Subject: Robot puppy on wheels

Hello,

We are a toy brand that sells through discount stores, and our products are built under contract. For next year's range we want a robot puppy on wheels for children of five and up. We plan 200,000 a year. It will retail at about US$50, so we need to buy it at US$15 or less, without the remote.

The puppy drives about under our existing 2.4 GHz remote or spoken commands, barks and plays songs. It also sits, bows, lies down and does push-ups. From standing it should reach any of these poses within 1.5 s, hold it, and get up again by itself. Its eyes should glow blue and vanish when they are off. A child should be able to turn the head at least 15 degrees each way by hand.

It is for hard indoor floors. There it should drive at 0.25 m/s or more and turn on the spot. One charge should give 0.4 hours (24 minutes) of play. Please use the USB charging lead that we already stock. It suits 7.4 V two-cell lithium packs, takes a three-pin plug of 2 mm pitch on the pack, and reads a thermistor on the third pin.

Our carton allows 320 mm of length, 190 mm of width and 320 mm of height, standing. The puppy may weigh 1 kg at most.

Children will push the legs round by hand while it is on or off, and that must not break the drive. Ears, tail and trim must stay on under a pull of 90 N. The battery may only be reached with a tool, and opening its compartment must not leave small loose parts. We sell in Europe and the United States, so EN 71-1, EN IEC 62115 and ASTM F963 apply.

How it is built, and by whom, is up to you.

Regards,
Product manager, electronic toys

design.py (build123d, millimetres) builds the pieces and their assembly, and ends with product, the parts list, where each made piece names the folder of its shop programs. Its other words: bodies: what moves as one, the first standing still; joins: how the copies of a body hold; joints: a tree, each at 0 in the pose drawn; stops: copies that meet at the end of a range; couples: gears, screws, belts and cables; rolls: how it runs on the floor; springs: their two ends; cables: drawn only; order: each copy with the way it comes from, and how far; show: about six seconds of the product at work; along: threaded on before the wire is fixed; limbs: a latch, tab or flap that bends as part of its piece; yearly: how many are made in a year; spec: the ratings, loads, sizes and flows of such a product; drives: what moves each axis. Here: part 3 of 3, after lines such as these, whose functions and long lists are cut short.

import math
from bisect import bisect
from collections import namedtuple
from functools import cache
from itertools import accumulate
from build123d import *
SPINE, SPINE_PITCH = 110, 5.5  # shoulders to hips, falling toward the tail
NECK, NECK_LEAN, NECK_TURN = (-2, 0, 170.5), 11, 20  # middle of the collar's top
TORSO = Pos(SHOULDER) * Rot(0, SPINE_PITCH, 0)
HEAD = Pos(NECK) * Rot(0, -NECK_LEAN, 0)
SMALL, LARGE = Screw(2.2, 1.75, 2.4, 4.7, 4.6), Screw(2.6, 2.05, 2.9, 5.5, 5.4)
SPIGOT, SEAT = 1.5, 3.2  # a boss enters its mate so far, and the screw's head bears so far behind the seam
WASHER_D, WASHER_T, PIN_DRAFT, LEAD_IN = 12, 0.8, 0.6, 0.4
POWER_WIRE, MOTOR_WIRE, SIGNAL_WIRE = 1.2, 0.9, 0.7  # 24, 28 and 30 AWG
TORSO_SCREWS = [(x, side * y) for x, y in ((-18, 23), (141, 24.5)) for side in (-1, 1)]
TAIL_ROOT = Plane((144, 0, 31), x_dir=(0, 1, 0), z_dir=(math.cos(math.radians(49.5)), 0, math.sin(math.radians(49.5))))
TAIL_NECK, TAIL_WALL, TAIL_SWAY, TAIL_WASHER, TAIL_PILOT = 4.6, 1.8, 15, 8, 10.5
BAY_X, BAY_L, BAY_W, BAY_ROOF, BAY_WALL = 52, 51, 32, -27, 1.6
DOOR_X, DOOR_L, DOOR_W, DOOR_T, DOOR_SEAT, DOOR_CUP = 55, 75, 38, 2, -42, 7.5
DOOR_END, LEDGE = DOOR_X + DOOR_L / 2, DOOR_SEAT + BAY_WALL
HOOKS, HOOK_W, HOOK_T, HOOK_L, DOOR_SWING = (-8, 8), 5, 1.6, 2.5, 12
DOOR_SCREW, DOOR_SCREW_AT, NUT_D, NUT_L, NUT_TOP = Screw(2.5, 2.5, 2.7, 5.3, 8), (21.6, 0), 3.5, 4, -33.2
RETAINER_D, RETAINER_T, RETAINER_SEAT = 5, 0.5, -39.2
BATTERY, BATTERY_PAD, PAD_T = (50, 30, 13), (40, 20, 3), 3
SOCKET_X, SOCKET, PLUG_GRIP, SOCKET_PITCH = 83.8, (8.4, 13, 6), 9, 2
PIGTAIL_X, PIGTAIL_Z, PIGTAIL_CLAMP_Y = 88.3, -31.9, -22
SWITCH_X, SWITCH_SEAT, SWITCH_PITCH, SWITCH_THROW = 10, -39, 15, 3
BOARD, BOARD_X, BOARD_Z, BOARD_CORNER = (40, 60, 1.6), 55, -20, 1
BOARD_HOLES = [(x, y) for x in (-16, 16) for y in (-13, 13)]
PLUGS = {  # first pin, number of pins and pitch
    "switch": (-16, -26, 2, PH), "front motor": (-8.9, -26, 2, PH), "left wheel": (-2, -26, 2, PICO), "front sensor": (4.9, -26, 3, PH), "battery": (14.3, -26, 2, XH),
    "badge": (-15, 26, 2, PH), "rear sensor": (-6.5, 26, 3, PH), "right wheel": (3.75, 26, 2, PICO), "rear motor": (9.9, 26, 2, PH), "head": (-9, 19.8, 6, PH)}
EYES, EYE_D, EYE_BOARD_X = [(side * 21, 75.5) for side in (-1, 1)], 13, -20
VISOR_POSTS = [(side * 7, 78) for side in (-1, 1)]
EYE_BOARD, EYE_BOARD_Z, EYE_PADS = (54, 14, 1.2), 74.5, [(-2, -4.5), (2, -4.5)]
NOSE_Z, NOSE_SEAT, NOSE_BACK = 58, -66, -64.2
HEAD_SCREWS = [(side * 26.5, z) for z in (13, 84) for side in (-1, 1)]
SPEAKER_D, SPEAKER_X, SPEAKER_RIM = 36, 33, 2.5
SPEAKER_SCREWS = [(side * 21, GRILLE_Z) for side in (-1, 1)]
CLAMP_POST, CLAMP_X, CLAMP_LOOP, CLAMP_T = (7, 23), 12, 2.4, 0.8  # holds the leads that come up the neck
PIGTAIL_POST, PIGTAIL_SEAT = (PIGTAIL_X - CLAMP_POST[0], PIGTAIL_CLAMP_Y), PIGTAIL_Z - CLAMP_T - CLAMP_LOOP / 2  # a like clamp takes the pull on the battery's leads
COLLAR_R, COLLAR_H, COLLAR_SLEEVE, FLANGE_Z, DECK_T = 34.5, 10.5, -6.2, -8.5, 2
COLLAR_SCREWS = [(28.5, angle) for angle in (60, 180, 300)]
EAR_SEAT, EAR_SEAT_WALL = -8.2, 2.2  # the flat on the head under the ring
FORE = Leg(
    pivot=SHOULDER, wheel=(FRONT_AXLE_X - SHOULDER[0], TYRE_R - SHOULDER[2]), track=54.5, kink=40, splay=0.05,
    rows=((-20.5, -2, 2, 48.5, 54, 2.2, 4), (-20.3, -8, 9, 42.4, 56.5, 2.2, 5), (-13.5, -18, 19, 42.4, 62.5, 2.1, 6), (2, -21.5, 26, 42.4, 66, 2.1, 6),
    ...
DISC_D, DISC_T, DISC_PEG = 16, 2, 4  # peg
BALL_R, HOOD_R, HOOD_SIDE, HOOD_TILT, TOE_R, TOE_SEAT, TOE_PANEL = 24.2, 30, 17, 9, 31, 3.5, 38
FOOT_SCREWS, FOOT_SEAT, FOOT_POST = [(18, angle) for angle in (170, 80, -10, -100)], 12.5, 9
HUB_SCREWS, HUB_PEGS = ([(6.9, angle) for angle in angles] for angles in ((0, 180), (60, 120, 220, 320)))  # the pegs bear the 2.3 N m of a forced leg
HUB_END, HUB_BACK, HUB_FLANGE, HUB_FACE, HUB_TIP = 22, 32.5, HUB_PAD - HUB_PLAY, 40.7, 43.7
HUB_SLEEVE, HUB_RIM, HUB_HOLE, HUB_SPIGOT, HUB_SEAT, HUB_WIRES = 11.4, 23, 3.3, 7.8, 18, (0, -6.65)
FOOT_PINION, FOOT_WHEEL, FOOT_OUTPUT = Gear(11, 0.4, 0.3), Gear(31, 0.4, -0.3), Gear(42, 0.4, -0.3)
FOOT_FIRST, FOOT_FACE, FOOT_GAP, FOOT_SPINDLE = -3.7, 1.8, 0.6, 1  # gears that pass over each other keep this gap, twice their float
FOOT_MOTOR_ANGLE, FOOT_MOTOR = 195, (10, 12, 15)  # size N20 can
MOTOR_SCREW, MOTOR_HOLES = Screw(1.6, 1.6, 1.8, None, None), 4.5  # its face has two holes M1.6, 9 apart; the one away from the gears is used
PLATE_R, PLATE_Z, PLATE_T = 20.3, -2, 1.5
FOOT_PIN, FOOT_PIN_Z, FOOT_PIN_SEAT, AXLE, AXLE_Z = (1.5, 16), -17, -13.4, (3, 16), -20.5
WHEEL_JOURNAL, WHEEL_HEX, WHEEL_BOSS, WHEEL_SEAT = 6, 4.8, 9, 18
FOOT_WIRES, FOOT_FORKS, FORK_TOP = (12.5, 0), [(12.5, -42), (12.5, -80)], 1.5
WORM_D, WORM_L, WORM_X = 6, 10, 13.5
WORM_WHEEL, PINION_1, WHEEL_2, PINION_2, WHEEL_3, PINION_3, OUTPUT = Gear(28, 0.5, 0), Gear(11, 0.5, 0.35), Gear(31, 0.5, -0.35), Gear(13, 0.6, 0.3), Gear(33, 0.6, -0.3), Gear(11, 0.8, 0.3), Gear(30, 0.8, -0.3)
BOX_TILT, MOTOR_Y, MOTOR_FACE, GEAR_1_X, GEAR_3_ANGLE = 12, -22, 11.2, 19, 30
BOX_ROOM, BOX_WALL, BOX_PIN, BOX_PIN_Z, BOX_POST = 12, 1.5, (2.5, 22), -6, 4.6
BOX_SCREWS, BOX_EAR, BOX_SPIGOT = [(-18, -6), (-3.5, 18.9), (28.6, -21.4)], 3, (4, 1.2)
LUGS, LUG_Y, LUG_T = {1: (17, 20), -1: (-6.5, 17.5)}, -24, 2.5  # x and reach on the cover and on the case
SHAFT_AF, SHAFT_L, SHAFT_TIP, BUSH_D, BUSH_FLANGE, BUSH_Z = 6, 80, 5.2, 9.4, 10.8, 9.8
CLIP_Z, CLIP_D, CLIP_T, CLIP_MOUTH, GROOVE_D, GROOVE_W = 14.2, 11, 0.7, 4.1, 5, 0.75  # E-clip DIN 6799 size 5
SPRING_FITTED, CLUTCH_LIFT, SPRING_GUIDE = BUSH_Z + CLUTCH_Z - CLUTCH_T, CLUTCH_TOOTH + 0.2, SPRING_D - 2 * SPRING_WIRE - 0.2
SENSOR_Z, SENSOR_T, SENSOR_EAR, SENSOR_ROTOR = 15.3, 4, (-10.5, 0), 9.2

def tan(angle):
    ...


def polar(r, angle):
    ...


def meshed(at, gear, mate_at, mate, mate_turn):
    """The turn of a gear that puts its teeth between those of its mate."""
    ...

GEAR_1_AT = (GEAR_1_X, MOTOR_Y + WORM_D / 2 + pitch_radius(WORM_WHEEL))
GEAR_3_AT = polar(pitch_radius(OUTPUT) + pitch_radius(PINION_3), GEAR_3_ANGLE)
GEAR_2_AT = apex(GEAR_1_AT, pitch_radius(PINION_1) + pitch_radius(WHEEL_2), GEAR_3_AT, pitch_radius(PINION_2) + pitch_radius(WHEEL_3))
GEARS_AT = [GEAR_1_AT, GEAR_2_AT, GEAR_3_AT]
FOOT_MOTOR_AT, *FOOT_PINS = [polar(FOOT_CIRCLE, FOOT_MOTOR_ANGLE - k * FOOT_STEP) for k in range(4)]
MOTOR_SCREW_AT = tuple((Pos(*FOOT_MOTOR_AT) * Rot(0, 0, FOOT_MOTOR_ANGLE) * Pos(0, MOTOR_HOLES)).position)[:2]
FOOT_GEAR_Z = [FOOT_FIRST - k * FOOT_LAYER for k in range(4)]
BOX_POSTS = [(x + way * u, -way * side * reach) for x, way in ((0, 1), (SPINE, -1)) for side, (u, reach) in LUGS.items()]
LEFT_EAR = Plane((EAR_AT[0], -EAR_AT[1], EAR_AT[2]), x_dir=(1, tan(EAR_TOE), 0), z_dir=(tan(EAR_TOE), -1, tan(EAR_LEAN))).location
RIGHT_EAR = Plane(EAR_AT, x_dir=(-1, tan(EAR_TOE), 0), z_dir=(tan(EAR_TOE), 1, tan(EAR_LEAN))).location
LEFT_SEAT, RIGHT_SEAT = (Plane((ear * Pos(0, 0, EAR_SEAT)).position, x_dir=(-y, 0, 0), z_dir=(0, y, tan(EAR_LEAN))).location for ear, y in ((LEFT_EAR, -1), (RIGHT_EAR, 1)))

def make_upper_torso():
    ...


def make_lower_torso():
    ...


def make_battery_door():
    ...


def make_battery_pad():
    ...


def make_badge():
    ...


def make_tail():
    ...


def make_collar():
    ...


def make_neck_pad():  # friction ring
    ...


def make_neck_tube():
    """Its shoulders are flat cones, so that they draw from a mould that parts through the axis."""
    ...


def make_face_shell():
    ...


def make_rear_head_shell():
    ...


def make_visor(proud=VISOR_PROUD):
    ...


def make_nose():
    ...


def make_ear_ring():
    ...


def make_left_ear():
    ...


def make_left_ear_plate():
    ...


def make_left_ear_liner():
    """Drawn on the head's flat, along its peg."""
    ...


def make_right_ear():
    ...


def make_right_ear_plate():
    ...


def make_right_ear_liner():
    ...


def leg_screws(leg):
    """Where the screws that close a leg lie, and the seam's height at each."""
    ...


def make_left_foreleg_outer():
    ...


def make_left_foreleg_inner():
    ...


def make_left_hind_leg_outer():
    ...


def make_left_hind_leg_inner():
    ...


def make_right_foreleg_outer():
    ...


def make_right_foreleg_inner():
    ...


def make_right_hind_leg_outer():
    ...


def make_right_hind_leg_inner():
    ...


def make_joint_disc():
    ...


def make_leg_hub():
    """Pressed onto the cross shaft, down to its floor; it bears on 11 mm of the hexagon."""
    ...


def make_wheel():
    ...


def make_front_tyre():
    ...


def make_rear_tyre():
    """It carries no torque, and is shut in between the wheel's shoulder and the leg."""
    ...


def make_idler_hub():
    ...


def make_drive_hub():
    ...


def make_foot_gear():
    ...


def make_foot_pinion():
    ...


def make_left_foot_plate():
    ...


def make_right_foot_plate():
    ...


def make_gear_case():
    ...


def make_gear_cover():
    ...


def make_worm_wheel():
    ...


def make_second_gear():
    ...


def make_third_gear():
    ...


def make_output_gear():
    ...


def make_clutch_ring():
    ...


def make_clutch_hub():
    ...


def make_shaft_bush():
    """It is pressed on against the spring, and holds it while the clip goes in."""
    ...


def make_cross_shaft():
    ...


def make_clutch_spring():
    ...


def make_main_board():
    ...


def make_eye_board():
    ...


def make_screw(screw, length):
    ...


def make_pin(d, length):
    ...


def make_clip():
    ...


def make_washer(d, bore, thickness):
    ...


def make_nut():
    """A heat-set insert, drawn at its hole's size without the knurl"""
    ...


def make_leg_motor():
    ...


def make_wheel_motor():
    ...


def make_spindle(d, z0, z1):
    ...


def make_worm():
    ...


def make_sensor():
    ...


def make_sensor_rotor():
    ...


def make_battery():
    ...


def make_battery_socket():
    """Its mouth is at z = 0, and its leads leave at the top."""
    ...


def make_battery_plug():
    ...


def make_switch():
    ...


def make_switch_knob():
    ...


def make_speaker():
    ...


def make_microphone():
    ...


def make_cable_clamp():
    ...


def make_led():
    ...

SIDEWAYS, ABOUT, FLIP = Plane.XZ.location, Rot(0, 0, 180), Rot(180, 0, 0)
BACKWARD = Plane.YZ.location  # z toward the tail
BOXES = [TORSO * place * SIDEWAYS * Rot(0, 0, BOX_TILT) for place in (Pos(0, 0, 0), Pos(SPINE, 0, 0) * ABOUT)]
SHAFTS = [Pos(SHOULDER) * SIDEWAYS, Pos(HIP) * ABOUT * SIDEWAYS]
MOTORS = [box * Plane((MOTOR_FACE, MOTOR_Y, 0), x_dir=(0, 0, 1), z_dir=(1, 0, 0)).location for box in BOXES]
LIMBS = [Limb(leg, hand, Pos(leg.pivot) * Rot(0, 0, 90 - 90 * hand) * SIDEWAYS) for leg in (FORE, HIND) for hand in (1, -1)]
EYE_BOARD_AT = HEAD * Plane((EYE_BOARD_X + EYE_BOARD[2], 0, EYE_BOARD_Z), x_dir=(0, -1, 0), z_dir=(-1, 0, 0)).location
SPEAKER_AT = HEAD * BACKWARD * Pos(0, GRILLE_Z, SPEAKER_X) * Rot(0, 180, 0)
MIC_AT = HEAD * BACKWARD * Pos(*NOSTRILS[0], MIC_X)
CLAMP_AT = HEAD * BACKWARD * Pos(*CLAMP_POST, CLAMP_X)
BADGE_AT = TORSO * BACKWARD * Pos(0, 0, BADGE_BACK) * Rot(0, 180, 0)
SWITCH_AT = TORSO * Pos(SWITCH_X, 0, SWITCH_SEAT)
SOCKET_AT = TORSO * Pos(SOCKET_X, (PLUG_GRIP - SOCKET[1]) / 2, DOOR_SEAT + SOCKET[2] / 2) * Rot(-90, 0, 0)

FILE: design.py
PIGTAIL_AT = TORSO * Pos(*PIGTAIL_POST, PIGTAIL_SEAT) * Rot(0, 180, 0)
TAIL_AT = TORSO * TAIL_ROOT.location


def on_leg(limb, at, z):
    return limb.place * Pos(limb.hand * at[0], at[1], z)


def on_foot(limb, at=(0, 0), z=0.0):
    return on_leg(limb, (limb.leg.wheel[0] + at[0], limb.leg.wheel[1] + at[1]), limb.leg.track + z)


def wheel_motor_place(limb):
    return on_foot(limb, FOOT_MOTOR_AT, PLATE_Z) * Rot(0, 0, limb.hand * FOOT_MOTOR_ANGLE) * FLIP


def foot_gear_places(limb):
    """The motor's pinion and the three gears of a foot, each turned into mesh with the next."""
    spots, mate, turn, places = [FOOT_MOTOR_AT, *FOOT_PINS], ((0, 0), FOOT_OUTPUT), 0, []
    for at, z in reversed(list(zip(spots, [FOOT_FIRST + 0.1, *FOOT_GEAR_Z]))):
        turn = meshed((limb.hand * at[0], at[1]), FOOT_PINION, *mate, turn)
        places.insert(0, on_foot(limb, at, z) * Rot(0, 0, turn))
        mate = (limb.hand * at[0], at[1]), FOOT_WHEEL
    return places


def box_gear_places(k):
    """The worm and the three gears of the front (0) or rear (1) gearbox, each turned into mesh with the next."""
    third = meshed(GEAR_3_AT, PINION_3, (0, 0), OUTPUT, (SPINE_PITCH, -SPINE_PITCH)[k] - BOX_TILT)
    second = meshed(GEAR_2_AT, PINION_2, GEAR_3_AT, WHEEL_3, third)
    first = meshed(GEAR_1_AT, PINION_1, GEAR_2_AT, WHEEL_2, second)
    worm = 270 - 360 * (GEAR_1_X - WORM_X) / (math.pi * WORM_WHEEL.module) - (first + 90) * WORM_WHEEL.teeth
    return [MOTORS[k] * Pos(0, 0, WORM_X - MOTOR_FACE) * Rot(0, 0, worm), *(BOXES[k] * Pos(*at) * Rot(0, 0, turn) for at, turn in zip(GEARS_AT, (first, second, third)))]


def disc_place(limb, side):
    top = limb.leg.ring[1 if side > 0 else 2]
    return on_leg(limb, limb.leg.disc, top - side * (DISC_T + 0.2)) * Rot(0, 0, limb.hand * 35) * Rot(90 - 90 * side, 0, 0)


def spot(place, *point):
    return [round(v, 3) for v in (place * Pos(*(point or (0, 0, 0)))).position]


def way(place, *direction):
    return [round(v, 5) for v in (place * Pos(*(direction or (0, 0, 1)))).position - place.position]


def copies(name, *numbers):
    return [f"{name}-{n}" for n in numbers]


def share(name, each, *owners):
    """The copies of a piece that belong to the given legs or gearboxes, which have so many each."""
    return copies(name, *(owner * each + n + 1 for owner in owners for n in range(each)))


if __name__ == "__main__":
    tiny_screw, short_screw, small_screw, large_screw = make_screw(SMALL, 5), make_screw(SMALL, 6.5), make_screw(SMALL, 8), make_screw(LARGE, 12)
    washer, ear_ring, joint_disc, leg_hub, wheel, front_tyre = make_washer(WASHER_D, 2.6, WASHER_T), make_ear_ring(), make_joint_disc(), make_leg_hub(), make_wheel(), make_front_tyre()
    drive_hub, idler_hub, axle, foot_pin, foot_gear, foot_pinion = make_drive_hub(), make_idler_hub(), make_pin(*AXLE), make_pin(*FOOT_PIN), make_foot_gear(), make_foot_pinion()
    left_plate, right_plate, wheel_motor, wheel_spindle = make_left_foot_plate(), make_right_foot_plate(), make_wheel_motor(), make_spindle(FOOT_SPINDLE, -13.5, 3.8)
    gear_case, gear_cover, gear_pin, leg_motor, leg_spindle, worm = make_gear_case(), make_gear_cover(), make_pin(*BOX_PIN), make_leg_motor(), make_spindle(2, -23.5, 9.5), make_worm()
    worm_wheel, second_gear, third_gear, output_gear = make_worm_wheel(), make_second_gear(), make_third_gear(), make_output_gear()
    clutch_ring, clutch_spring, shaft_bush, cross_shaft, sensor, sensor_rotor = make_clutch_ring(), make_clutch_spring(), make_shaft_bush(), make_cross_shaft(), make_sensor(), make_sensor_rotor()
    clutch_hub, clip, motor_screw, rear_tyre, cable_clamp = make_clutch_hub(), make_clip(), make_screw(MOTOR_SCREW, 3), make_rear_tyre(), make_cable_clamp()
    trains, seats = [box_gear_places(k) for k in (0, 1)], [HEAD * LEFT_SEAT, HEAD * RIGHT_SEAT]
    assembly = Compound(children=[
        TORSO * make_lower_torso(),  # Lower torso-1
        TORSO * make_upper_torso(),  # Upper torso-1
        *[TORSO * Pos(*at, -SEAT) * FLIP * large_screw for at in TORSO_SCREWS],  # Torso screw
        BADGE_AT * make_badge(),  # Badge-1
        BADGE_AT * Pos(0, 0, -1) * make_led(),  # Badge LED-1
        TAIL_AT * make_tail(),  # Tail-1
        TAIL_AT * Pos(0, 0, -TAIL_WALL) * FLIP * make_washer(TAIL_WASHER, 2.7, WASHER_T),  # Tail washer-1
        TAIL_AT * Pos(0, 0, -TAIL_WALL - WASHER_T) * FLIP * large_screw,  # Tail screw-1
        TORSO * Pos(DOOR_X, 0, DOOR_SEAT) * make_battery_door(),  # Battery door-1
        TORSO * Pos(*DOOR_SCREW_AT, DOOR_SEAT) * FLIP * make_screw(DOOR_SCREW, 8),  # Door screw-1
        TORSO * Pos(*DOOR_SCREW_AT, RETAINER_SEAT - RETAINER_T) * make_washer(RETAINER_D, DOOR_SCREW.d - 0.06, RETAINER_T),  # Door retainer-1
        TORSO * Pos(*DOOR_SCREW_AT, NUT_TOP) * make_nut(),  # Door nut-1
        TORSO * Pos(BAY_X, 0, DOOR_SEAT) * make_battery_pad(),  # Battery pad-1
        TORSO * Pos(BAY_X, 0, BAY_ROOF - BATTERY[2] / 2) * make_battery(),  # Battery-1
        SOCKET_AT * make_battery_socket(),  # Battery socket-1
        SOCKET_AT * make_battery_plug(),  # Battery plug-1
        SWITCH_AT * make_switch(),  # Switch-1
        SWITCH_AT * Pos(0, SWITCH_THROW / 2, 0) * make_switch_knob(),  # Switch knob-1
        *[SWITCH_AT * Pos(0, side * SWITCH_PITCH / 2, 0.5) * tiny_screw for side in (-1, 1)],  # Switch screw
        TORSO * Pos(BOARD_X, 0, BOARD_Z) * make_main_board(),  # Main board-1
        *[TORSO * Pos(BOARD_X + x, y, BOARD_Z + BOARD[2]) * short_screw for x, y in BOARD_HOLES],  # Board screw
        HEAD * make_collar(),  # Collar-1
        *[HEAD * Pos(*polar(*at), -COLLAR_H - DECK_T) * FLIP * small_screw for at in COLLAR_SCREWS],  # Collar screw
        HEAD * Pos(0, 0, -COLLAR_H) * make_neck_pad(),  # Neck pad-1
        HEAD * make_neck_tube(),  # Neck tube-1
        HEAD * make_face_shell(),  # Face shell-1
        HEAD * make_rear_head_shell(),  # Rear head shell-1
        *[HEAD * BACKWARD * Pos(*at, SEAT) * small_screw for at in HEAD_SCREWS],  # Head screw
        HEAD * make_visor(),  # Visor-1
        EYE_BOARD_AT * make_eye_board(),  # Eye board-1
        *[HEAD * BACKWARD * Pos(*at, EYE_BOARD_X + EYE_BOARD[2]) * small_screw for at in VISOR_POSTS],  # Visor screw
        HEAD * make_nose(),  # Nose-1
        HEAD * BACKWARD * Pos(0, NOSE_Z, NOSE_SEAT + 2) * small_screw,  # Nose screw-1
        MIC_AT * make_microphone(),  # Microphone-1
        SPEAKER_AT * make_speaker(),  # Speaker-1
        *[HEAD * BACKWARD * Pos(*at, SPEAKER_X - SPEAKER_RIM) * FLIP * washer for at in SPEAKER_SCREWS],  # Speaker washer
        *[HEAD * BACKWARD * Pos(*at, SPEAKER_X - SPEAKER_RIM - WASHER_T) * FLIP * short_screw for at in SPEAKER_SCREWS],  # Speaker screw
        *[place * cable_clamp for place in (CLAMP_AT, PIGTAIL_AT)],  # Cable clamp
        *[place * Pos(0, 0, -2 * CLAMP_T) * FLIP * short_screw for place in (CLAMP_AT, PIGTAIL_AT)],  # Clamp screw
        HEAD * LEFT_EAR * make_left_ear(),  # Left ear-1
        HEAD * LEFT_EAR * make_left_ear_plate(),  # Left ear plate-1
        HEAD * LEFT_SEAT * make_left_ear_liner(),  # Left ear liner-1
        HEAD * RIGHT_EAR * make_right_ear(),  # Right ear-1
        HEAD * RIGHT_EAR * make_right_ear_plate(),  # Right ear plate-1
        HEAD * RIGHT_SEAT * make_right_ear_liner(),  # Right ear liner-1
        *[HEAD * place * ear_ring for place in (LEFT_EAR, RIGHT_EAR * ABOUT)],  # Ear ring
        *[seat * Pos(0, 0, -EAR_SEAT_WALL - 0.2) * FLIP * washer for seat in seats],  # Ear washer
        *[seat * Pos(0, 0, -EAR_SEAT_WALL - 0.2 - WASHER_T) * FLIP * short_screw for seat in seats],  # Ear screw
        *[box * gear_case for box in BOXES],  # Gear case
        *[box * gear_cover for box in BOXES],  # Gear cover
        *[box * Pos(*at, BOX_EAR) * small_screw for box in BOXES for at in BOX_SCREWS],  # Case screw
        *[TORSO * Pos(*at, LUG_Y + LUG_T) * small_screw for at in BOX_POSTS],  # Lug screw
        *[box * Pos(*at, BOX_PIN_Z) * gear_pin for box in BOXES for at in GEARS_AT],  # Gear pin
        *[place * leg_motor for place in MOTORS],  # Leg motor
        *[place * leg_spindle for place in MOTORS],  # Leg motor rotor
        *[train[0] * worm for train in trains],  # Worm
        *[train[1] * worm_wheel for train in trains],  # Worm wheel
        *[train[2] * second_gear for train in trains],  # Second gear
        *[train[3] * third_gear for train in trains],  # Third gear
        *[shaft * output_gear for shaft in SHAFTS],  # Output gear
        *[shaft * clutch_ring for shaft in SHAFTS],  # Clutch ring
        *[shaft * Pos(0, 0, -BUSH_Z) * clutch_spring for shaft in SHAFTS],  # Clutch spring
        *[shaft * FLIP * clutch_hub for shaft in SHAFTS],  # Clutch hub
        *[shaft * shaft_bush for shaft in SHAFTS],  # Shaft bush
        *[shaft * Rot(0, 0, -90) * turn * Pos(0, 0, CLIP_Z) * clip for shaft in SHAFTS for turn in (FLIP, Rot(0, 0, 0))],  # Shaft clip
        *[shaft * cross_shaft for shaft in SHAFTS],  # Cross shaft
        *[box * Pos(0, 0, SENSOR_Z) * sensor for box in BOXES],  # Angle sensor
        *[shaft * Pos(0, 0, SENSOR_Z) * sensor_rotor for shaft in SHAFTS],  # Angle sensor rotor
        *[box * Pos(*SENSOR_EAR, SENSOR_Z + SENSOR_T) * short_screw for box in BOXES],  # Sensor screw
        LIMBS[0].place * make_left_foreleg_outer(),  # Left foreleg outer-1
        LIMBS[0].place * make_left_foreleg_inner(),  # Left foreleg inner-1
        LIMBS[1].place * make_right_foreleg_outer(),  # Right foreleg outer-1
        LIMBS[1].place * make_right_foreleg_inner(),  # Right foreleg inner-1
        LIMBS[2].place * make_left_hind_leg_outer(),  # Left hind leg outer-1
        LIMBS[2].place * make_left_hind_leg_inner(),  # Left hind leg inner-1
        LIMBS[3].place * make_right_hind_leg_outer(),  # Right hind leg outer-1
        LIMBS[3].place * make_right_hind_leg_inner(),  # Right hind leg inner-1
        *[limb.place * leg_hub for limb in LIMBS],  # Leg hub
        *[on_leg(limb, polar(*at), HUB_TIP) * small_screw for limb in LIMBS for at in HUB_SCREWS],  # Hub screw
        *[on_leg(limb, at, seam - SEAT) * FLIP * small_screw for limb in LIMBS for at, seam in leg_screws(limb.leg)],  # Leg screw
        *[on_foot(limb, polar(TOE_R, limb.leg.toe), -TOE_SEAT) * FLIP * small_screw for limb in LIMBS],  # Toe screw
        *[disc_place(limb, side) * joint_disc for limb in LIMBS for side in (1, -1)],  # Joint disc
        *[on_foot(limb) * left_plate for limb in LIMBS[::2]],  # Left foot plate
        *[on_foot(limb) * right_plate for limb in LIMBS[1::2]],  # Right foot plate
        *[on_foot(limb, polar(*at), -FOOT_SEAT) * FLIP * small_screw for limb in LIMBS for at in FOOT_SCREWS],  # Foot screw
        *[on_foot(limb, at, FOOT_PIN_Z) * foot_pin for limb in LIMBS[:2] for at in FOOT_PINS],  # Foot pin
        *[wheel_motor_place(limb) * wheel_motor for limb in LIMBS[:2]],  # Wheel motor
        *[wheel_motor_place(limb) * wheel_spindle for limb in LIMBS[:2]],  # Wheel motor rotor
        *[on_foot(limb, MOTOR_SCREW_AT, PLATE_Z - PLATE_T) * FLIP * motor_screw for limb in LIMBS[:2]],  # Motor screw
        *[foot_gear_places(limb)[0] * foot_pinion for limb in LIMBS[:2]],  # Foot pinion
        *[place * foot_gear for limb in LIMBS[:2] for place in foot_gear_places(limb)[1:]],  # Foot gear
        *[on_foot(limb) * drive_hub for limb in LIMBS[:2]],  # Drive hub
        *[on_foot(limb) * idler_hub for limb in LIMBS[2:]],  # Idler hub
        *[on_foot(limb, z=AXLE_Z) * axle for limb in LIMBS],  # Axle
        *[on_foot(limb) * wheel for limb in LIMBS],  # Wheel
        *[on_foot(limb) * front_tyre for limb in LIMBS[:2]],  # Front tyre
        *[on_foot(limb) * rear_tyre for limb in LIMBS[2:]],  # Rear tyre
        *[on_foot(limb, z=WHEEL_SEAT + 2) * small_screw for limb in LIMBS],  # Wheel screw
    ])

# ---------------------------------------------------------------- Product
WHITE, GREY, BLUE, BLACK, NATURAL = "#efeef5 plastic", "#50585e plastic", "#1b8fd8 paint", "#121214 plastic", "#e9e4d4 plastic"
MADE = {
    ("ABS", WHITE): ["Lower torso", "Upper torso", "Neck tube", "Face shell", "Rear head shell", "Left ear plate", "Right ear plate", "Left ear liner", "Right ear liner", "Wheel", "Left foot plate", "Right foot plate",
                     *(f"{side} {leg} {half}" for side in ("Left", "Right") for leg in ("foreleg", "hind leg") for half in ("outer", "inner"))],
    ("ABS", GREY): ["Left ear", "Right ear", "Joint disc", "Battery door"], ("ABS", BLUE): ["Collar", "Ear ring"], ("ABS", BLACK): ["Nose", "Gear case", "Gear cover"],
    ("ABS", "#d9e6fa plastic"): ["Badge"], ("PC", "#0a0a0e plastic"): ["Visor"],  # milky and smoked: both let the LEDs shine through
    ("TPE", GREY): ["Tail"], ("TPE", "black rubber"): ["Front tyre"], ("acetal (POM)", BLACK): ["Rear tyre"], ("foam", "black rubber"): ["Battery pad", "Neck pad"],
    ("acetal (POM)", NATURAL): ["Worm wheel", "Output gear", "Clutch hub", "Shaft bush", "Leg hub", "Foot pinion", "Foot gear", "Drive hub", "Idler hub"], ("PA6", NATURAL): ["Clutch ring"],
    ("sintered steel", "steel"): ["Second gear", "Third gear"], ("free-cutting steel 11SMnPb30", "zinc steel"): ["Cross shaft"], ("spring steel", "steel"): ["Clutch spring"], ("FR4", "green plastic"): ["Main board", "Eye board"]}
STANDARD = {
    "TAPPING 2.2x5": ["Switch screw"], "TAPPING 2.2x6.5": ["Sensor screw", "Board screw", "Speaker screw", "Clamp screw", "Ear screw"], "TAPPING 2.6x12": ["Torso screw", "Tail screw"],
    "TAPPING 2.2x8": ["Collar screw", "Head screw", "Visor screw", "Nose screw", "Case screw", "Lug screw", "Hub screw", "Leg screw", "Toe screw", "Foot screw", "Wheel screw"],
    "ISO2338 2.5x22": ["Gear pin"], "ISO2338 1.5x16": ["Foot pin"], "ISO7045 M1.6x3": ["Motor screw"], "ISO7045 M2.5x8": ["Door screw"], "INSERT M2.5x4": ["Door nut"], "DIN6799 5": ["Shaft clip"]}
LEG_MOTOR = "brushed DC motor size 130, 7.4 V 4 W, 3 mN m at 9000 rpm, knurled shaft, with 10 nF suppression capacitor"
WHEEL_MOTOR = "brushed DC motor size N20, 7.4 V 2 W, 0.8 mN m at 9500 rpm, knurled shaft, with 10 nF suppression capacitor"
SENSOR, SWITCH = "hollow-shaft potentiometer 10k, 300 deg, 6 mm hex bore", "slide switch SS12F15 with a 5 mm knob, 50 V 0.5 A"
UNITS = {  # what is bought, its finish, material and grams
    "Leg motor": (LEG_MOTOR, "zinc steel", "steel", 17), "Leg motor rotor": (LEG_MOTOR, "steel", "steel", 0.8),
    "Wheel motor": (WHEEL_MOTOR, "zinc steel", "steel", 5), "Wheel motor rotor": (WHEEL_MOTOR, "steel", "steel", 0.1),
    "Worm": ("worm module 0.5, one start, 7 x 10, bore 2", "brass", "brass", 2), "Axle": ("knurled steel pin 3 x 16", "steel", "steel", 0.9),  # knurls are drawn plain
    "Angle sensor": (SENSOR, BLACK, "PBT", 1.5), "Angle sensor rotor": (SENSOR, NATURAL, "acetal (POM)", 0.3),
    "Switch": (SWITCH, "zinc steel", "steel", 1), "Switch knob": (SWITCH, BLACK, "PA6", 0.2),
    "Battery": ("lithium polymer battery 7.4 V 600 mAh 10C, with balancing protection board and thermistor", "#2a62b8 plastic", "lithium polymer", 35),
    "Battery socket": ("3-pin keyed wire-to-wire socket, 2 mm pitch, 3 A", NATURAL, "PA6", 0.6), "Battery plug": ("3-pin keyed wire-to-wire plug, 2 mm pitch, 3 A", NATURAL, "PA6", 0.6),
    "Door retainer": ("nylon retaining washer for M2.5, 5 x 0.5", NATURAL, "PA6", 0.01), "Tail washer": ("wide washer 2.7 x 8 x 0.8", "zinc steel", "steel", 0.3),
    "Speaker": ("speaker 36 mm, 8 ohm 0.5 W", "zinc steel", "steel", 9), "Microphone": ("electret microphone 6 x 3", "aluminium", "aluminium", 0.3),
    "Badge LED": ("LED 3 mm blue, 3 V 20 mA", "#4aa3ff plastic", "epoxy", 0.2), "Cable clamp": ("nylon cable clamp, 2.4 mm loop", NATURAL, "PA6", 0.15),
    "Speaker washer": ("wide washer 2.6 x 12 x 0.8", "zinc steel", "steel", 0.7), "Ear washer": ("wide washer 2.6 x 12 x 0.8", "zinc steel", "steel", 0.7)}
PIECES = {
    **{name: {"folder": name.lower().replace(" ", "_"), "material": material, "finish": finish} for (material, finish), names in MADE.items() for name in names},
    **{name: {"bought": bought} for bought, names in STANDARD.items() for name in names},
    **{name: dict(zip(("bought", "finish", "material", "grams"), unit)) for name, unit in UNITS.items()}}
PIECES["Wheel motor"]["threads"] = [{"male": False, "d": MOTOR_SCREW.d, "pitch": 0.35, "from": [0, y, 0], "to": [0, y, -2.2]} for y in (-MOTOR_HOLES, MOTOR_HOLES)]

LEG_NAMES = [f"{side} {leg}" for leg in ("foreleg", "hind leg") for side in ("Left", "Right")]
WHEELS = [f"{side} {end} wheel" for end in ("front", "rear") for side in ("left", "right")]
PAIRS, PAIR_JOINTS, ENDS, SIDES = ("forelegs", "hind legs"), ("shoulders", "hips"), ("front", "rear"), ("left", "right")
PLATES = ["Left foot plate-1", "Right foot plate-1", "Left foot plate-2", "Right foot plate-2"]
WHEEL_HUBS = [*copies("Drive hub", 1, 2), *copies("Idler hub", 1, 2)]
TYRES = [*copies("Front tyre", 1, 2), *copies("Rear tyre", 1, 2)]
BOX_GEARS = ["Worm", "Worm wheel", "Second gear", "Third gear", "Output gear"]
BOX_RATIOS = [-WORM_WHEEL.teeth, -WHEEL_2.teeth / PINION_1.teeth, -WHEEL_3.teeth / PINION_2.teeth, -OUTPUT.teeth / PINION_3.teeth]
FOOT_RATIOS = [*3 * [-FOOT_WHEEL.teeth / FOOT_PINION.teeth], -FOOT_OUTPUT.teeth / FOOT_PINION.teeth]
RANGES = ([-40, 90], [-90, 70])  # feet forward is positive; beyond 70 the hind feet would meet the shoulders

bodies = {
    "torso": ["Lower torso-1", "Upper torso-1"], "switch knob": ["Switch knob-1"],
    "head": [*(f"{name}-1" for name in ("Neck tube", "Face shell", "Rear head shell", "Visor", "Eye board", "Nose", "Nose screw", "Microphone", "Speaker", "Cable clamp", "Clamp screw")), *copies("Head screw", 1, 2, 3, 4),
             *(f"{side} ear{part}-1" for side in ("Left", "Right") for part in ("", " plate", " liner")),
             *(copy for name in ("Visor screw", "Speaker washer", "Speaker screw", "Ear ring", "Ear washer", "Ear screw") for copy in copies(name, 1, 2))]}
joints = [
    {"name": "neck", "type": "hinge", "on": "torso", "moves": "head", "at": spot(HEAD), "axis": way(HEAD), "range": [-NECK_TURN, NECK_TURN], "holds_by": ["Neck pad-1", "Neck tube-1"]},
    {"name": "power", "type": "slide", "on": "torso", "moves": "switch knob", "at": spot(SWITCH_AT), "axis": [0, 1, 0], "range": [-SWITCH_THROW, 0], "holds_by": ["Switch-1", "Switch knob-1"]}]
joins = [
    ["Badge LED-1", "Badge-1", "glue"], ["Microphone-1", "Face shell-1", "glue"], ["Neck pad-1", "Upper torso-1", "glue"], ["Battery pad-1", "Battery door-1", "glue"],
    ["Door nut-1", "Lower torso-1", "press"], ["Door retainer-1", "Door screw-1", "press"],
    ["Battery plug-1", "Battery socket-1", "press"],  # its contacts' springs hold the plug, which is pulled by hand for charging
    *([f"{side} ear {part}-1", f"{side} ear-1", "glue"] for side in ("Left", "Right") for part in ("plate", "liner"))]
stops = [*({"joint": "neck", "at": at, "between": ["Neck tube-1", "Collar-1"]} for at in (-NECK_TURN, NECK_TURN)), *({"joint": "power", "at": at, "between": ["Switch knob-1", "Switch-1"]} for at in (-SWITCH_THROW, 0))]
couples, drives, springs = [], [], []

for k, (pair, joint, end) in enumerate(zip(PAIRS, PAIR_JOINTS, ENDS)):
    n, legs = k + 1, (2 * k, 2 * k + 1)
    bodies[pair] = [  # the output gear is listed with the legs, which leave it behind when the clutch slips
        *(f"{name}-{n}" for name in ("Cross shaft", "Output gear", "Clutch hub", "Clutch spring", "Shaft bush", "Angle sensor rotor")), *share("Shaft clip", 2, k),
        *(f"{LEG_NAMES[leg]} {half}-1" for leg in legs for half in ("outer", "inner")), *(PLATES[leg] for leg in legs),
        *(copy for name, each in (("Leg hub", 1), ("Hub screw", 2), ("Leg screw", 3), ("Toe screw", 1), ("Joint disc", 2), ("Foot screw", 4)) for copy in share(name, each, *legs))]
    joints.append({"name": joint, "type": "hinge", "on": "torso", "moves": pair, "at": spot(SHAFTS[k]), "axis": [0, 1, 0], "range": RANGES[k], **({"after": {"shoulders": RANGES[0][1]}} if k else {})})
    clutch, ring = f"{end} clutch", f"Clutch ring-{n}"
    bodies[clutch] = [ring]
    joints.append({"name": clutch, "type": "slide", "on": pair, "moves": clutch, "at": spot(SHAFTS[k]), "axis": way(SHAFTS[k], 0, 0, -1), "range": [0, CLUTCH_LIFT]})
    stops += [{"joint": clutch, "at": at, "between": [ring, mate]} for at, mate in ((0, f"Output gear-{n}"), (CLUTCH_LIFT, f"Clutch hub-{n}"))]
    springs.append({"copy": f"Clutch spring-{n}", "from": [pair, spot(SHAFTS[k], 0, 0, -BUSH_Z)], "to": [clutch, spot(SHAFTS[k], 0, 0, SPRING_FITTED - BUSH_Z)]})
    names = [*(f"{end} {gear.lower()}" for gear in BOX_GEARS[:4]), joint]
    for step, place in enumerate(box_gear_places(k)):
        bodies[names[step]] = [f"{BOX_GEARS[step]}-{n}", *[f"Leg motor rotor-{n}"] * (step == 0)]
        joints.append({"name": names[step], "type": "hinge", "on": "torso", "moves": names[step], "at": spot(place), "axis": way(place)})
    for step in (3, 2, 1, 0):
        ratio = BOX_RATIOS[step] * (way(BOXES[k])[1] if step == 3 else 1)
        couples.append({"follows": names[step], "drive": names[step + 1], "ratio": ratio, "between": [f"{gear}-{n}" for gear in BOX_GEARS[step:step + 2]]})
    joins += [[f"Worm-{n}", f"Leg motor rotor-{n}", "press"], *([copy, f"Cross shaft-{n}", "snap"] for copy in share("Shaft clip", 2, k)), *([pin, f"Gear case-{n}", "press"] for pin in share("Gear pin", 3, k)),
              *([hub, f"Cross shaft-{n}", "press"] for hub in (f"Clutch hub-{n}", f"Shaft bush-{n}", f"Angle sensor rotor-{n}", *share("Leg hub", 2, k)))]
    drives.append({"joint": joint, "by": [f"Leg motor-{n}", f"Leg motor rotor-{n}"], "rated": 0.64, "peak": 0.85, "speed": 100})

for k, limb in enumerate(LIMBS):
    n, name = k + 1, WHEELS[k]
    bodies[name] = [WHEEL_HUBS[k], TYRES[k], *(f"{piece}-{n}" for piece in ("Axle", "Wheel", "Wheel screw"))]
    joints.append({"name": name, "type": "hinge", "on": PAIRS[k // 2], "moves": name, "at": spot(on_foot(limb)), "axis": [0, -1, 0]})
    joins += [[f"Axle-{n}", WHEEL_HUBS[k], "press"], [TYRES[k], f"Wheel-{n}", "press"], *([disc, f"{LEG_NAMES[k]} {half}-1", "glue"] for disc, half in zip(share("Joint disc", 2, k), ("outer", "inner")))]
    if limb.leg is FORE:
        gears = [f"Foot pinion-{n}", *share("Foot gear", 3, k), WHEEL_HUBS[k]]
        names = [f"{SIDES[k]} wheel motor", *(f"{SIDES[k]} foot gear {step}" for step in (1, 2, 3)), name]
        bodies["forelegs"] += [f"Wheel motor-{n}", f"Motor screw-{n}", *share("Foot pin", 3, k)]
        for step, place in enumerate(foot_gear_places(limb)):
            bodies[names[step]] = [gears[step], *[f"Wheel motor rotor-{n}"] * (step == 0)]
            joints.append({"name": names[step], "type": "hinge", "on": "forelegs", "moves": names[step], "at": spot(place), "axis": [0, -1, 0]})
        couples += [{"follows": names[step], "drive": names[step + 1], "ratio": FOOT_RATIOS[step], "between": gears[step:step + 2]} for step in (3, 2, 1, 0)]
        joins += [[gears[0], f"Wheel motor rotor-{n}", "press"], *([pin, f"{LEG_NAMES[k]} inner-1", "press"] for pin in share("Foot pin", 3, k))]
        # 0.8 mN m x 85 x 66 %, at 111 rpm: 0.3 m/s; the peak is what the driver's limit gives
        drives.append({"joint": name, "by": [f"Wheel motor-{n}", f"Wheel motor rotor-{n}"], "rated": 0.045, "peak": 0.07, "speed": 666})


def put(what, place=None, travel=30, direction=(0, 0, 1)):
    """A step of assembly, from the given direction of that place."""
    step = {"put": [what] if isinstance(what, str) else what}
    return {**step, "from": way(place, *direction), "travel": travel} if place else step


DOWN, AHEAD, BEHIND = (0, 0, -1), (-1, 0, 0), (1, 0, 0)


def leg_steps(k):
    limb, n, name = LIMBS[k], k + 1, LEG_NAMES[k]
    out = limb.place
    steps = [{"group": f"{name} hub", "steps": [put(WHEEL_HUBS[k]), put(f"Axle-{n}", out, 20, DOWN)]}, {"group": f"{name} wheel", "steps": [put(f"Wheel-{n}"), put(TYRES[k], out, 10, DOWN)]}]
    drive = [put(PLATES[k], out, 40)]
    if limb.leg is FORE:
        steps.append({"group": f"{name} motor plate", "steps": [put(PLATES[k]), put([f"Wheel motor-{n}", f"Wheel motor rotor-{n}"], out, 20), put(f"Motor screw-{n}", out, 12, DOWN), put(f"Foot pinion-{n}", out, 12, DOWN)]})
        drive = [put(share("Foot pin", 3, k), out), *(put(gear, out, 35) for gear in reversed(share("Foot gear", 3, k))), put(f"@{name} motor plate", out, 40)]
    return [*steps, {"group": name, "steps": [
        put(f"{name} inner-1"), put(f"Leg hub-{n}", out, 25, DOWN), put(share("Hub screw", 2, k), out, 25), put(f"@{name} hub", out, 40), *drive, put(share("Foot screw", 4, k), out, 25, DOWN),
        put(f"@{name} wheel", out), put(f"Wheel screw-{n}", out, 15), put(f"{name} outer-1", out, 40), put([*share("Leg screw", 3, k), f"Toe screw-{n}"], out, 30, DOWN),
        put(f"Joint disc-{2 * k + 1}", out, 12), put(f"Joint disc-{2 * k + 2}", out, 12, DOWN)]}]


def pair_steps(k):
    box, n, end = BOXES[k], k + 1, ENDS[k]
    return [
        *leg_steps(2 * k), *leg_steps(2 * k + 1),
        {"group": f"{end} motor", "steps": [put([f"Leg motor-{n}", f"Leg motor rotor-{n}"]), put(f"Worm-{n}", MOTORS[k], 12)]},
        {"group": f"{end} shaft", "steps": [put(f"Cross shaft-{n}"), put(f"Clutch hub-{n}", box, 45, DOWN), *(put(f"{name}-{n}", box, 60) for name in ("Clutch spring", "Clutch ring", "Output gear", "Shaft bush"))]},
        {"group": PAIRS[k], "steps": [
            put(f"Gear case-{n}"), put(share("Gear pin", 3, k), box), put(f"@{end} motor", box, 30), put(f"Worm wheel-{n}", box), put(f"Second gear-{n}", box), put(f"@{end} shaft", box, 60), put(f"Third gear-{n}", box, 50),
            put(f"Gear cover-{n}", box, 50), put(share("Case screw", 3, k), box), put(share("Shaft clip", 2, k), SHAFTS[k], 20, (0, 1, 0)),
            put([f"Angle sensor-{n}", f"Angle sensor rotor-{n}"], box, 35), put(f"Sensor screw-{n}", box, 15),
            *(put(f"@{LEG_NAMES[leg]}", LIMBS[leg].place, 25) for leg in (2 * k, 2 * k + 1))]}]


def ear_steps(k):
    side, ear, seat = ("Left", "Right")[k], HEAD * (LEFT_EAR, RIGHT_EAR)[k], HEAD * (LEFT_SEAT, RIGHT_SEAT)[k]
    return {"group": f"{side} ear", "steps": [
        put(f"{side} ear-1"), put(f"{side} ear plate-1", ear, 12), put(f"{side} ear liner-1", ear, 12, DOWN), put(f"Ear ring-{k + 1}", ear, 15, DOWN), put(f"Ear washer-{k + 1}", seat, 10, DOWN), put(f"Ear screw-{k + 1}", seat, 12, DOWN)]}


order = [
    *pair_steps(0), *pair_steps(1), ear_steps(0), ear_steps(1),
    {"group": "collar", "steps": [put("Collar-1"), put("Neck tube-1", HEAD, 20, DOWN)]},
    {"group": "skull", "steps": [put("Rear head shell-1"), put("Speaker-1", HEAD, 40, AHEAD), put(copies("Speaker washer", 1, 2), HEAD, 40, AHEAD), put(copies("Speaker screw", 1, 2), HEAD, 45, AHEAD),
                                 put("Cable clamp-1", HEAD, 20, AHEAD), put("Clamp screw-1", HEAD, 25, AHEAD)]},
    {"group": "head", "steps": [
        put("Face shell-1"), put("Nose-1", HEAD, 20, AHEAD), put("Nose screw-1", HEAD, 80, BEHIND), put("Microphone-1", HEAD, 60, BEHIND), put("Visor-1", HEAD, 75, AHEAD), put("Eye board-1", HEAD, 30, BEHIND),
        put(copies("Visor screw", 1, 2), HEAD, 35, BEHIND), put("@Left ear", HEAD, 30, BEHIND), put("@Right ear", HEAD, 30, BEHIND), put("@collar", HEAD, 70, BEHIND), put("@skull", HEAD, 60, BEHIND),
        put(copies("Head screw", 1, 2, 3, 4), HEAD, 50, BEHIND)]},
    {"group": "back", "steps": [put("Upper torso-1"), put("Tail-1", TORSO, 15), put("Tail washer-1", TAIL_AT, 50, DOWN), put("Tail screw-1", TAIL_AT, 60, DOWN),
                                put("Neck pad-1", HEAD, 15), put("@head", HEAD, 20), put(copies("Collar screw", 1, 2, 3), HEAD, 45, DOWN)]},
    {"group": "badge", "steps": [put("Badge-1"), put("Badge LED-1", TORSO, 12, BEHIND)]},
    {"group": "battery plug", "steps": [put("Battery socket-1"), put("Battery plug-1", SOCKET_AT, 12, DOWN)]},
    {"group": "door", "steps": [put("Battery door-1"), put("Battery pad-1", TORSO, 10)]},
    put("Lower torso-1"), put("Door nut-1", TORSO, 45), put("Cable clamp-2", TORSO, 45), put("Clamp screw-2", TORSO, 45),
    put(["Switch-1", "Switch knob-1"], TORSO, 55), put(copies("Switch screw", 1, 2), TORSO, 50),
    put("Main board-1", TORSO), put(copies("Board screw", 1, 2, 3, 4), TORSO),
    *({"put": [f"@{pair}"], "path": [way(TORSO, 0, 0, 38), way(TORSO, run, 0, 0)]} for pair, run in zip(PAIRS, (-90, 90))),
    put(copies("Lug screw", 1, 2, 3, 4), TORSO, 55), put("@badge", TORSO), put("@back", TORSO, 40), put(copies("Torso screw", 1, 2, 3, 4), TORSO, 55, DOWN),
    put("Battery-1", TORSO, 25, DOWN), put("@battery plug", TORSO, 25, DOWN), put("Door retainer-1", TORSO, 15, DOWN),
    {"put": ["@door"], "turn": {"at": spot(TORSO, DOOR_END, 0, DOOR_SEAT - DOOR_T), "axis": [0, 1, 0], "angle": -DOOR_SWING},
     "path": [way(TORSO * Rot(0, -DOOR_SWING, 0), 1 - HOOK_L, 0, 0), way(TORSO, 0, 0, -20)]}, put("Door screw-1", TORSO, 15, DOWN)]


# ---------------------------------------------------------------- Wiring
COLOURS = ["red plastic", "black plastic", "yellow plastic", "white plastic", "green plastic", "blue plastic"]
REAR = TORSO * Pos(SPINE, 0, 0) * ABOUT  # the torso as the rear gearbox sees it


def corners(body, place, *points):
    return [(body, (place * Pos(*point)).position) for point in points]


def wire(d, pin, route):
    """A lead that runs straight from corner to corner and bends at each; past a corner without a body it hangs slack."""
    runs = [(b - a).normalized() for (_, a), (_, b) in zip(route, route[1:])]
    stops = [(*route[0], runs[0])]
    for (body, corner), a, b in zip(route[1:], runs, runs[1:]):
        leg = max(3.4 * d * tan(a.get_angle(b) / 2), 1)
        stops += [(body, corner - a * leg, a), (body, corner + b * leg, b)] if body else []
    stops.append((*route[-1], runs[-1]))
    return {"d": d, "finish": COLOURS[pin], "through": [[body, spot(Pos(at)), spot(Pos(run))] for body, at, run in stops]}


def from_plug(plug, pin, level):
    """Up from a pin of the main board to the level of its loom."""
    x, y, _, pitch = PLUGS[plug]
    return corners("torso", TORSO * Pos(BOARD_X + x + pin * pitch, y, 0), (0, 0, BOARD_Z + BOARD[2]), (0, 0, level + pin))


def beside(place, pin):
    """Moves a loom's way over for each of its leads."""
    return place * Pos(0.7 * pin, 0, pin)


def pack_lead(pin):
    """Plus, minus or the thermistor: across the pocket and back into the plug."""
    x, low, end, turn = SOCKET_X + (pin - 1) * SOCKET_PITCH, DOOR_SEAT + SOCKET[2] / 2, (SOCKET[1] + PLUG_GRIP) / 2, 4.15
    return wire(POWER_WIRE, pin, corners("torso", TORSO, (BAY_X + BATTERY[0] / 2, 7 + 3 * pin, PIGTAIL_Z - 1), (x - 4.1, 3 + pin, PIGTAIL_Z), (x - 4.1, -end - turn, PIGTAIL_Z), (x, -end - turn, low), (x, -end, low)))


def pigtail(pin):
    """From the board through the clamp, across the pocket and back into the socket."""
    x, low, end, turn = SOCKET_X + (pin - 1) * SOCKET_PITCH, DOOR_SEAT + SOCKET[2] / 2, (SOCKET[1] + PLUG_GRIP) / 2, 4.15
    held, outer = PIGTAIL_X + (pin - 0.5) * POWER_WIRE, -29 - 1.3 * pin
    loom = [(held, outer, -5 - 2 * pin), (held, outer, PIGTAIL_Z), (held, -12, PIGTAIL_Z), (x + 4.5, 4, PIGTAIL_Z), (x + 4.5, end + turn, PIGTAIL_Z), (x, end + turn, low), (x, end, low)]
    return wire(POWER_WIRE, pin, from_plug("battery", pin, -5 - 3 * pin) + corners("torso", TORSO, *loom))


def switch_lead(pin):
    loom = corners("torso", TORSO * Pos(-1.3 * pin, 0, 0), (29, -26, -10 + pin), (22.5, -25, -27), (21, -11, -32.5))
    return wire(SIGNAL_WIRE, pin, from_plug("switch", pin, -10) + loom + corners("torso", SWITCH_AT, (6, 3 * pin, 5.8), (0.5, 3 * pin, 5.8)))


def leg_motor_lead(k, pin):
    loom = corners("torso", beside((TORSO, REAR)[k], pin), (22, -25, -7), (8, -21.5, -15), (-9, -17.5, -17), (-18, -12, -23))
    return wire(MOTOR_WIRE, pin, from_plug(f"{ENDS[k]} motor", pin, -7) + loom + corners("torso", MOTORS[k], (3 - 6 * pin, 0, -32.5), (3 - 6 * pin, 0, -29)))


def sensor_lead(k, pin):
    y = 2.5 * (pin - 1)
    return wire(SIGNAL_WIRE, pin, from_plug(f"{ENDS[k]} sensor", pin, 4) + corners("torso", BOXES[k], (30, y - 2, 23), (16, y, SENSOR_Z + 2), (9.5, y, SENSOR_Z + 2)))


def wheel_motor_lead(k, pin):
    """Slack under the shoulder, then through the hub's window, the leg's forks and the plate's window and forks, and up the motor's side."""
    limb, aside = LIMBS[k], 0.5 - pin
    hole, (upper, lower), reach = (HUB_WIRES[0] + aside, HUB_WIRES[1]), FORE.forks, FOOT_WIRES[0] + aside
    held = [(x + aside, y + run, 51) for x, y in (upper, lower) for run in (4, -4)]
    leg = [(*hole, HUB_BACK - 1.5), (*hole, 51), *held[:2], (1.5 + aside, -36, 54.5), (2.5 + aside, -58, 53.5), *held[2:], (-1.5 + aside, -84, 53), (-9 + aside, -93, 50)]
    motor, flat = Pos(*FOOT_MOTOR_AT) * Rot(0, 0, FOOT_MOTOR_ANGLE), PLATE_Z + 1.5
    through = [(Rot(0, 0, angle) * Pos(r + aside, run, flat)).position for r, angle in FOOT_FORKS for run in (2.6, -2.6)]
    rise = [(motor * Pos(*at)).position for at in ((aside, 8.6, flat), (2 * aside - 1, 8.6, 13.8), (-1.2 * pin, 3.5 - 7 * pin, 13.8))]
    foot = [(17 + aside, 7.5, -7.5), (reach, 1.2, -7.5), (reach, 1.2, flat), *through, *rise]
    return wire(MOTOR_WIRE, pin, [
        *from_plug(f"{SIDES[k]} wheel", pin, -2), *corners("torso", TORSO, (30, -27 * limb.hand, pin - 2)), (None, on_leg(limb, (hole[0], -11), HUB_END + 1).position),
        *(("forelegs", on_leg(limb, at, z).position) for *at, z in leg), *(("forelegs", on_foot(limb, at, z).position) for *at, z in foot)])


def badge_lead(pin):
    loom = corners("torso", beside(TORSO, pin), (28, 24, -9), (8, 19, -11), (-11, 18.5, -7), (-23, 12, -1))
    return wire(SIGNAL_WIRE, pin, from_plug("badge", pin, -9) + loom + corners("torso", BADGE_AT, (2.5 * pin - 1.25, 0, -9.5 - pin), (2.5 * pin - 1.25, 0, -5)))


def head_lead(pin):
    """Along the back and up the neck, where it twists, and through the clamp to the eyes, the speaker or the microphone."""
    side, aside = 2 * (pin % 2) - 1, 0.8 * (pin - 2.5)
    place, ends = ((EYE_BOARD_AT, [(*EYE_PADS[pin % 2], -10), (*EYE_PADS[pin % 2], 0)]), (SPEAKER_AT, [(3 * side, -12, 16), (3 * side, -12, 3)]), (MIC_AT, [(1.2 * side, 0, 25), (1.2 * side, 0, 4)]))[pin // 2]
    loom = corners("torso", TORSO * Pos(aside, 0, aside), (30, 17.5, 12), (-3, 18, 14)) + corners("torso", HEAD, (aside, 9.5, -14), (aside, 7, -6))
    bundle = HEAD * Pos(CLAMP_X - CLAMP_T - CLAMP_LOOP / 2, 0, CLAMP_POST[1]) * Pos(*polar(0.75, 60 * pin))
    twist = corners(None, HEAD, (aside + 3, -3, 6)) + corners("head", bundle, (0, 0, -5.5), (0, 0, 6))
    return wire(SIGNAL_WIRE, pin, from_plug("head", pin, 6) + loom + twist + corners("head", place, *ends))


# Rails: 7.4 V, 3 A from the battery through its plug, a resettable fuse that holds 3 A and two power transistors, for the two motor drivers and the eyes;
# 3.3 V, 0.1 A from one regulator for controller, radio, voice chip and sensors; 3.3 V, 0.15 A on average from another for the amplifier alone.
# Leg motors (4 ohm; limited to 0.94 A) on "front motor" and "rear motor", wheel motors (16 ohm; limited to 0.42 A) on "left wheel" and "right wheel": each on one bridge of a DRV8847,
# which bears 1 A and chops at 0.15 V across its shunt. All four at their limits and all else draw 3 A. The controller reads each shunt, and stops a motor that has drawn over 80 % of its limit for 2 s.
# Each motor comes with 10 nF across its tags, which keeps the brushes' noise off its leads and away from the radio.
# Angle sensors: two analogue inputs of the controller, on "front sensor" and "rear sensor". Badge LED: a transistor, on "badge".
# Eye board, speaker and microphone: a transistor, a bridge amplifier and the voice chip, on "head". The slide switch, on "switch", works the power transistors, and so cuts all drives.
# The battery is unplugged and charged from a USB lead, which reads the thermistor on the plug's third pin, and which like the remote is not part of the dog.
cables = [
    *(pack_lead(pin) for pin in range(3)), *(lead(pin) for pin in (0, 1) for lead in (pigtail, switch_lead, badge_lead)), *(head_lead(pin) for pin in range(6)),
    *(lead(k, pin) for lead, pins in ((leg_motor_lead, 2), (wheel_motor_lead, 2), (sensor_lead, 3)) for k in (0, 1) for pin in range(pins))]

product = {
    "name": "Robot puppy on wheels", "yearly": 200000, "pieces": PIECES, "bodies": bodies, "joints": joints, "joins": joins, "stops": stops, "couples": couples, "springs": springs, "drives": drives, "cables": cables, "order": order,
    "limbs": [{"name": "tail", "of": "Tail-1", "box": [[-12, -12, 11], [12, 12, 60]], "at": spot(TAIL_AT, 0, 0, 11), "axis": way(TAIL_AT, 0, 1, 0), "range": [-TAIL_SWAY, TAIL_SWAY]}],
    "rolls": {"along": [-1, 0, 0], "wheels": [list(wheel) for wheel in zip(WHEELS, TYRES)]},
    "show": [{"move": {"roll": 150}, "seconds": 1.2}, {"light": True, "seconds": 0.4}, {"move": {"shoulders": 70, "neck": 20, "tail": 15}, "seconds": 1.2},
             {"move": {"hips": -88, "neck": -20, "tail": -15}, "seconds": 1.2}, {"move": {"shoulders": 0, "hips": 0, "neck": 0, "tail": 0}, "seconds": 1.2}, {"move": {"roll": 0}, "seconds": 1}],
    "spec": {"size": [None, 165, 290], "grams": 850, "volts": 7.4, "run_hours": 0.4}}
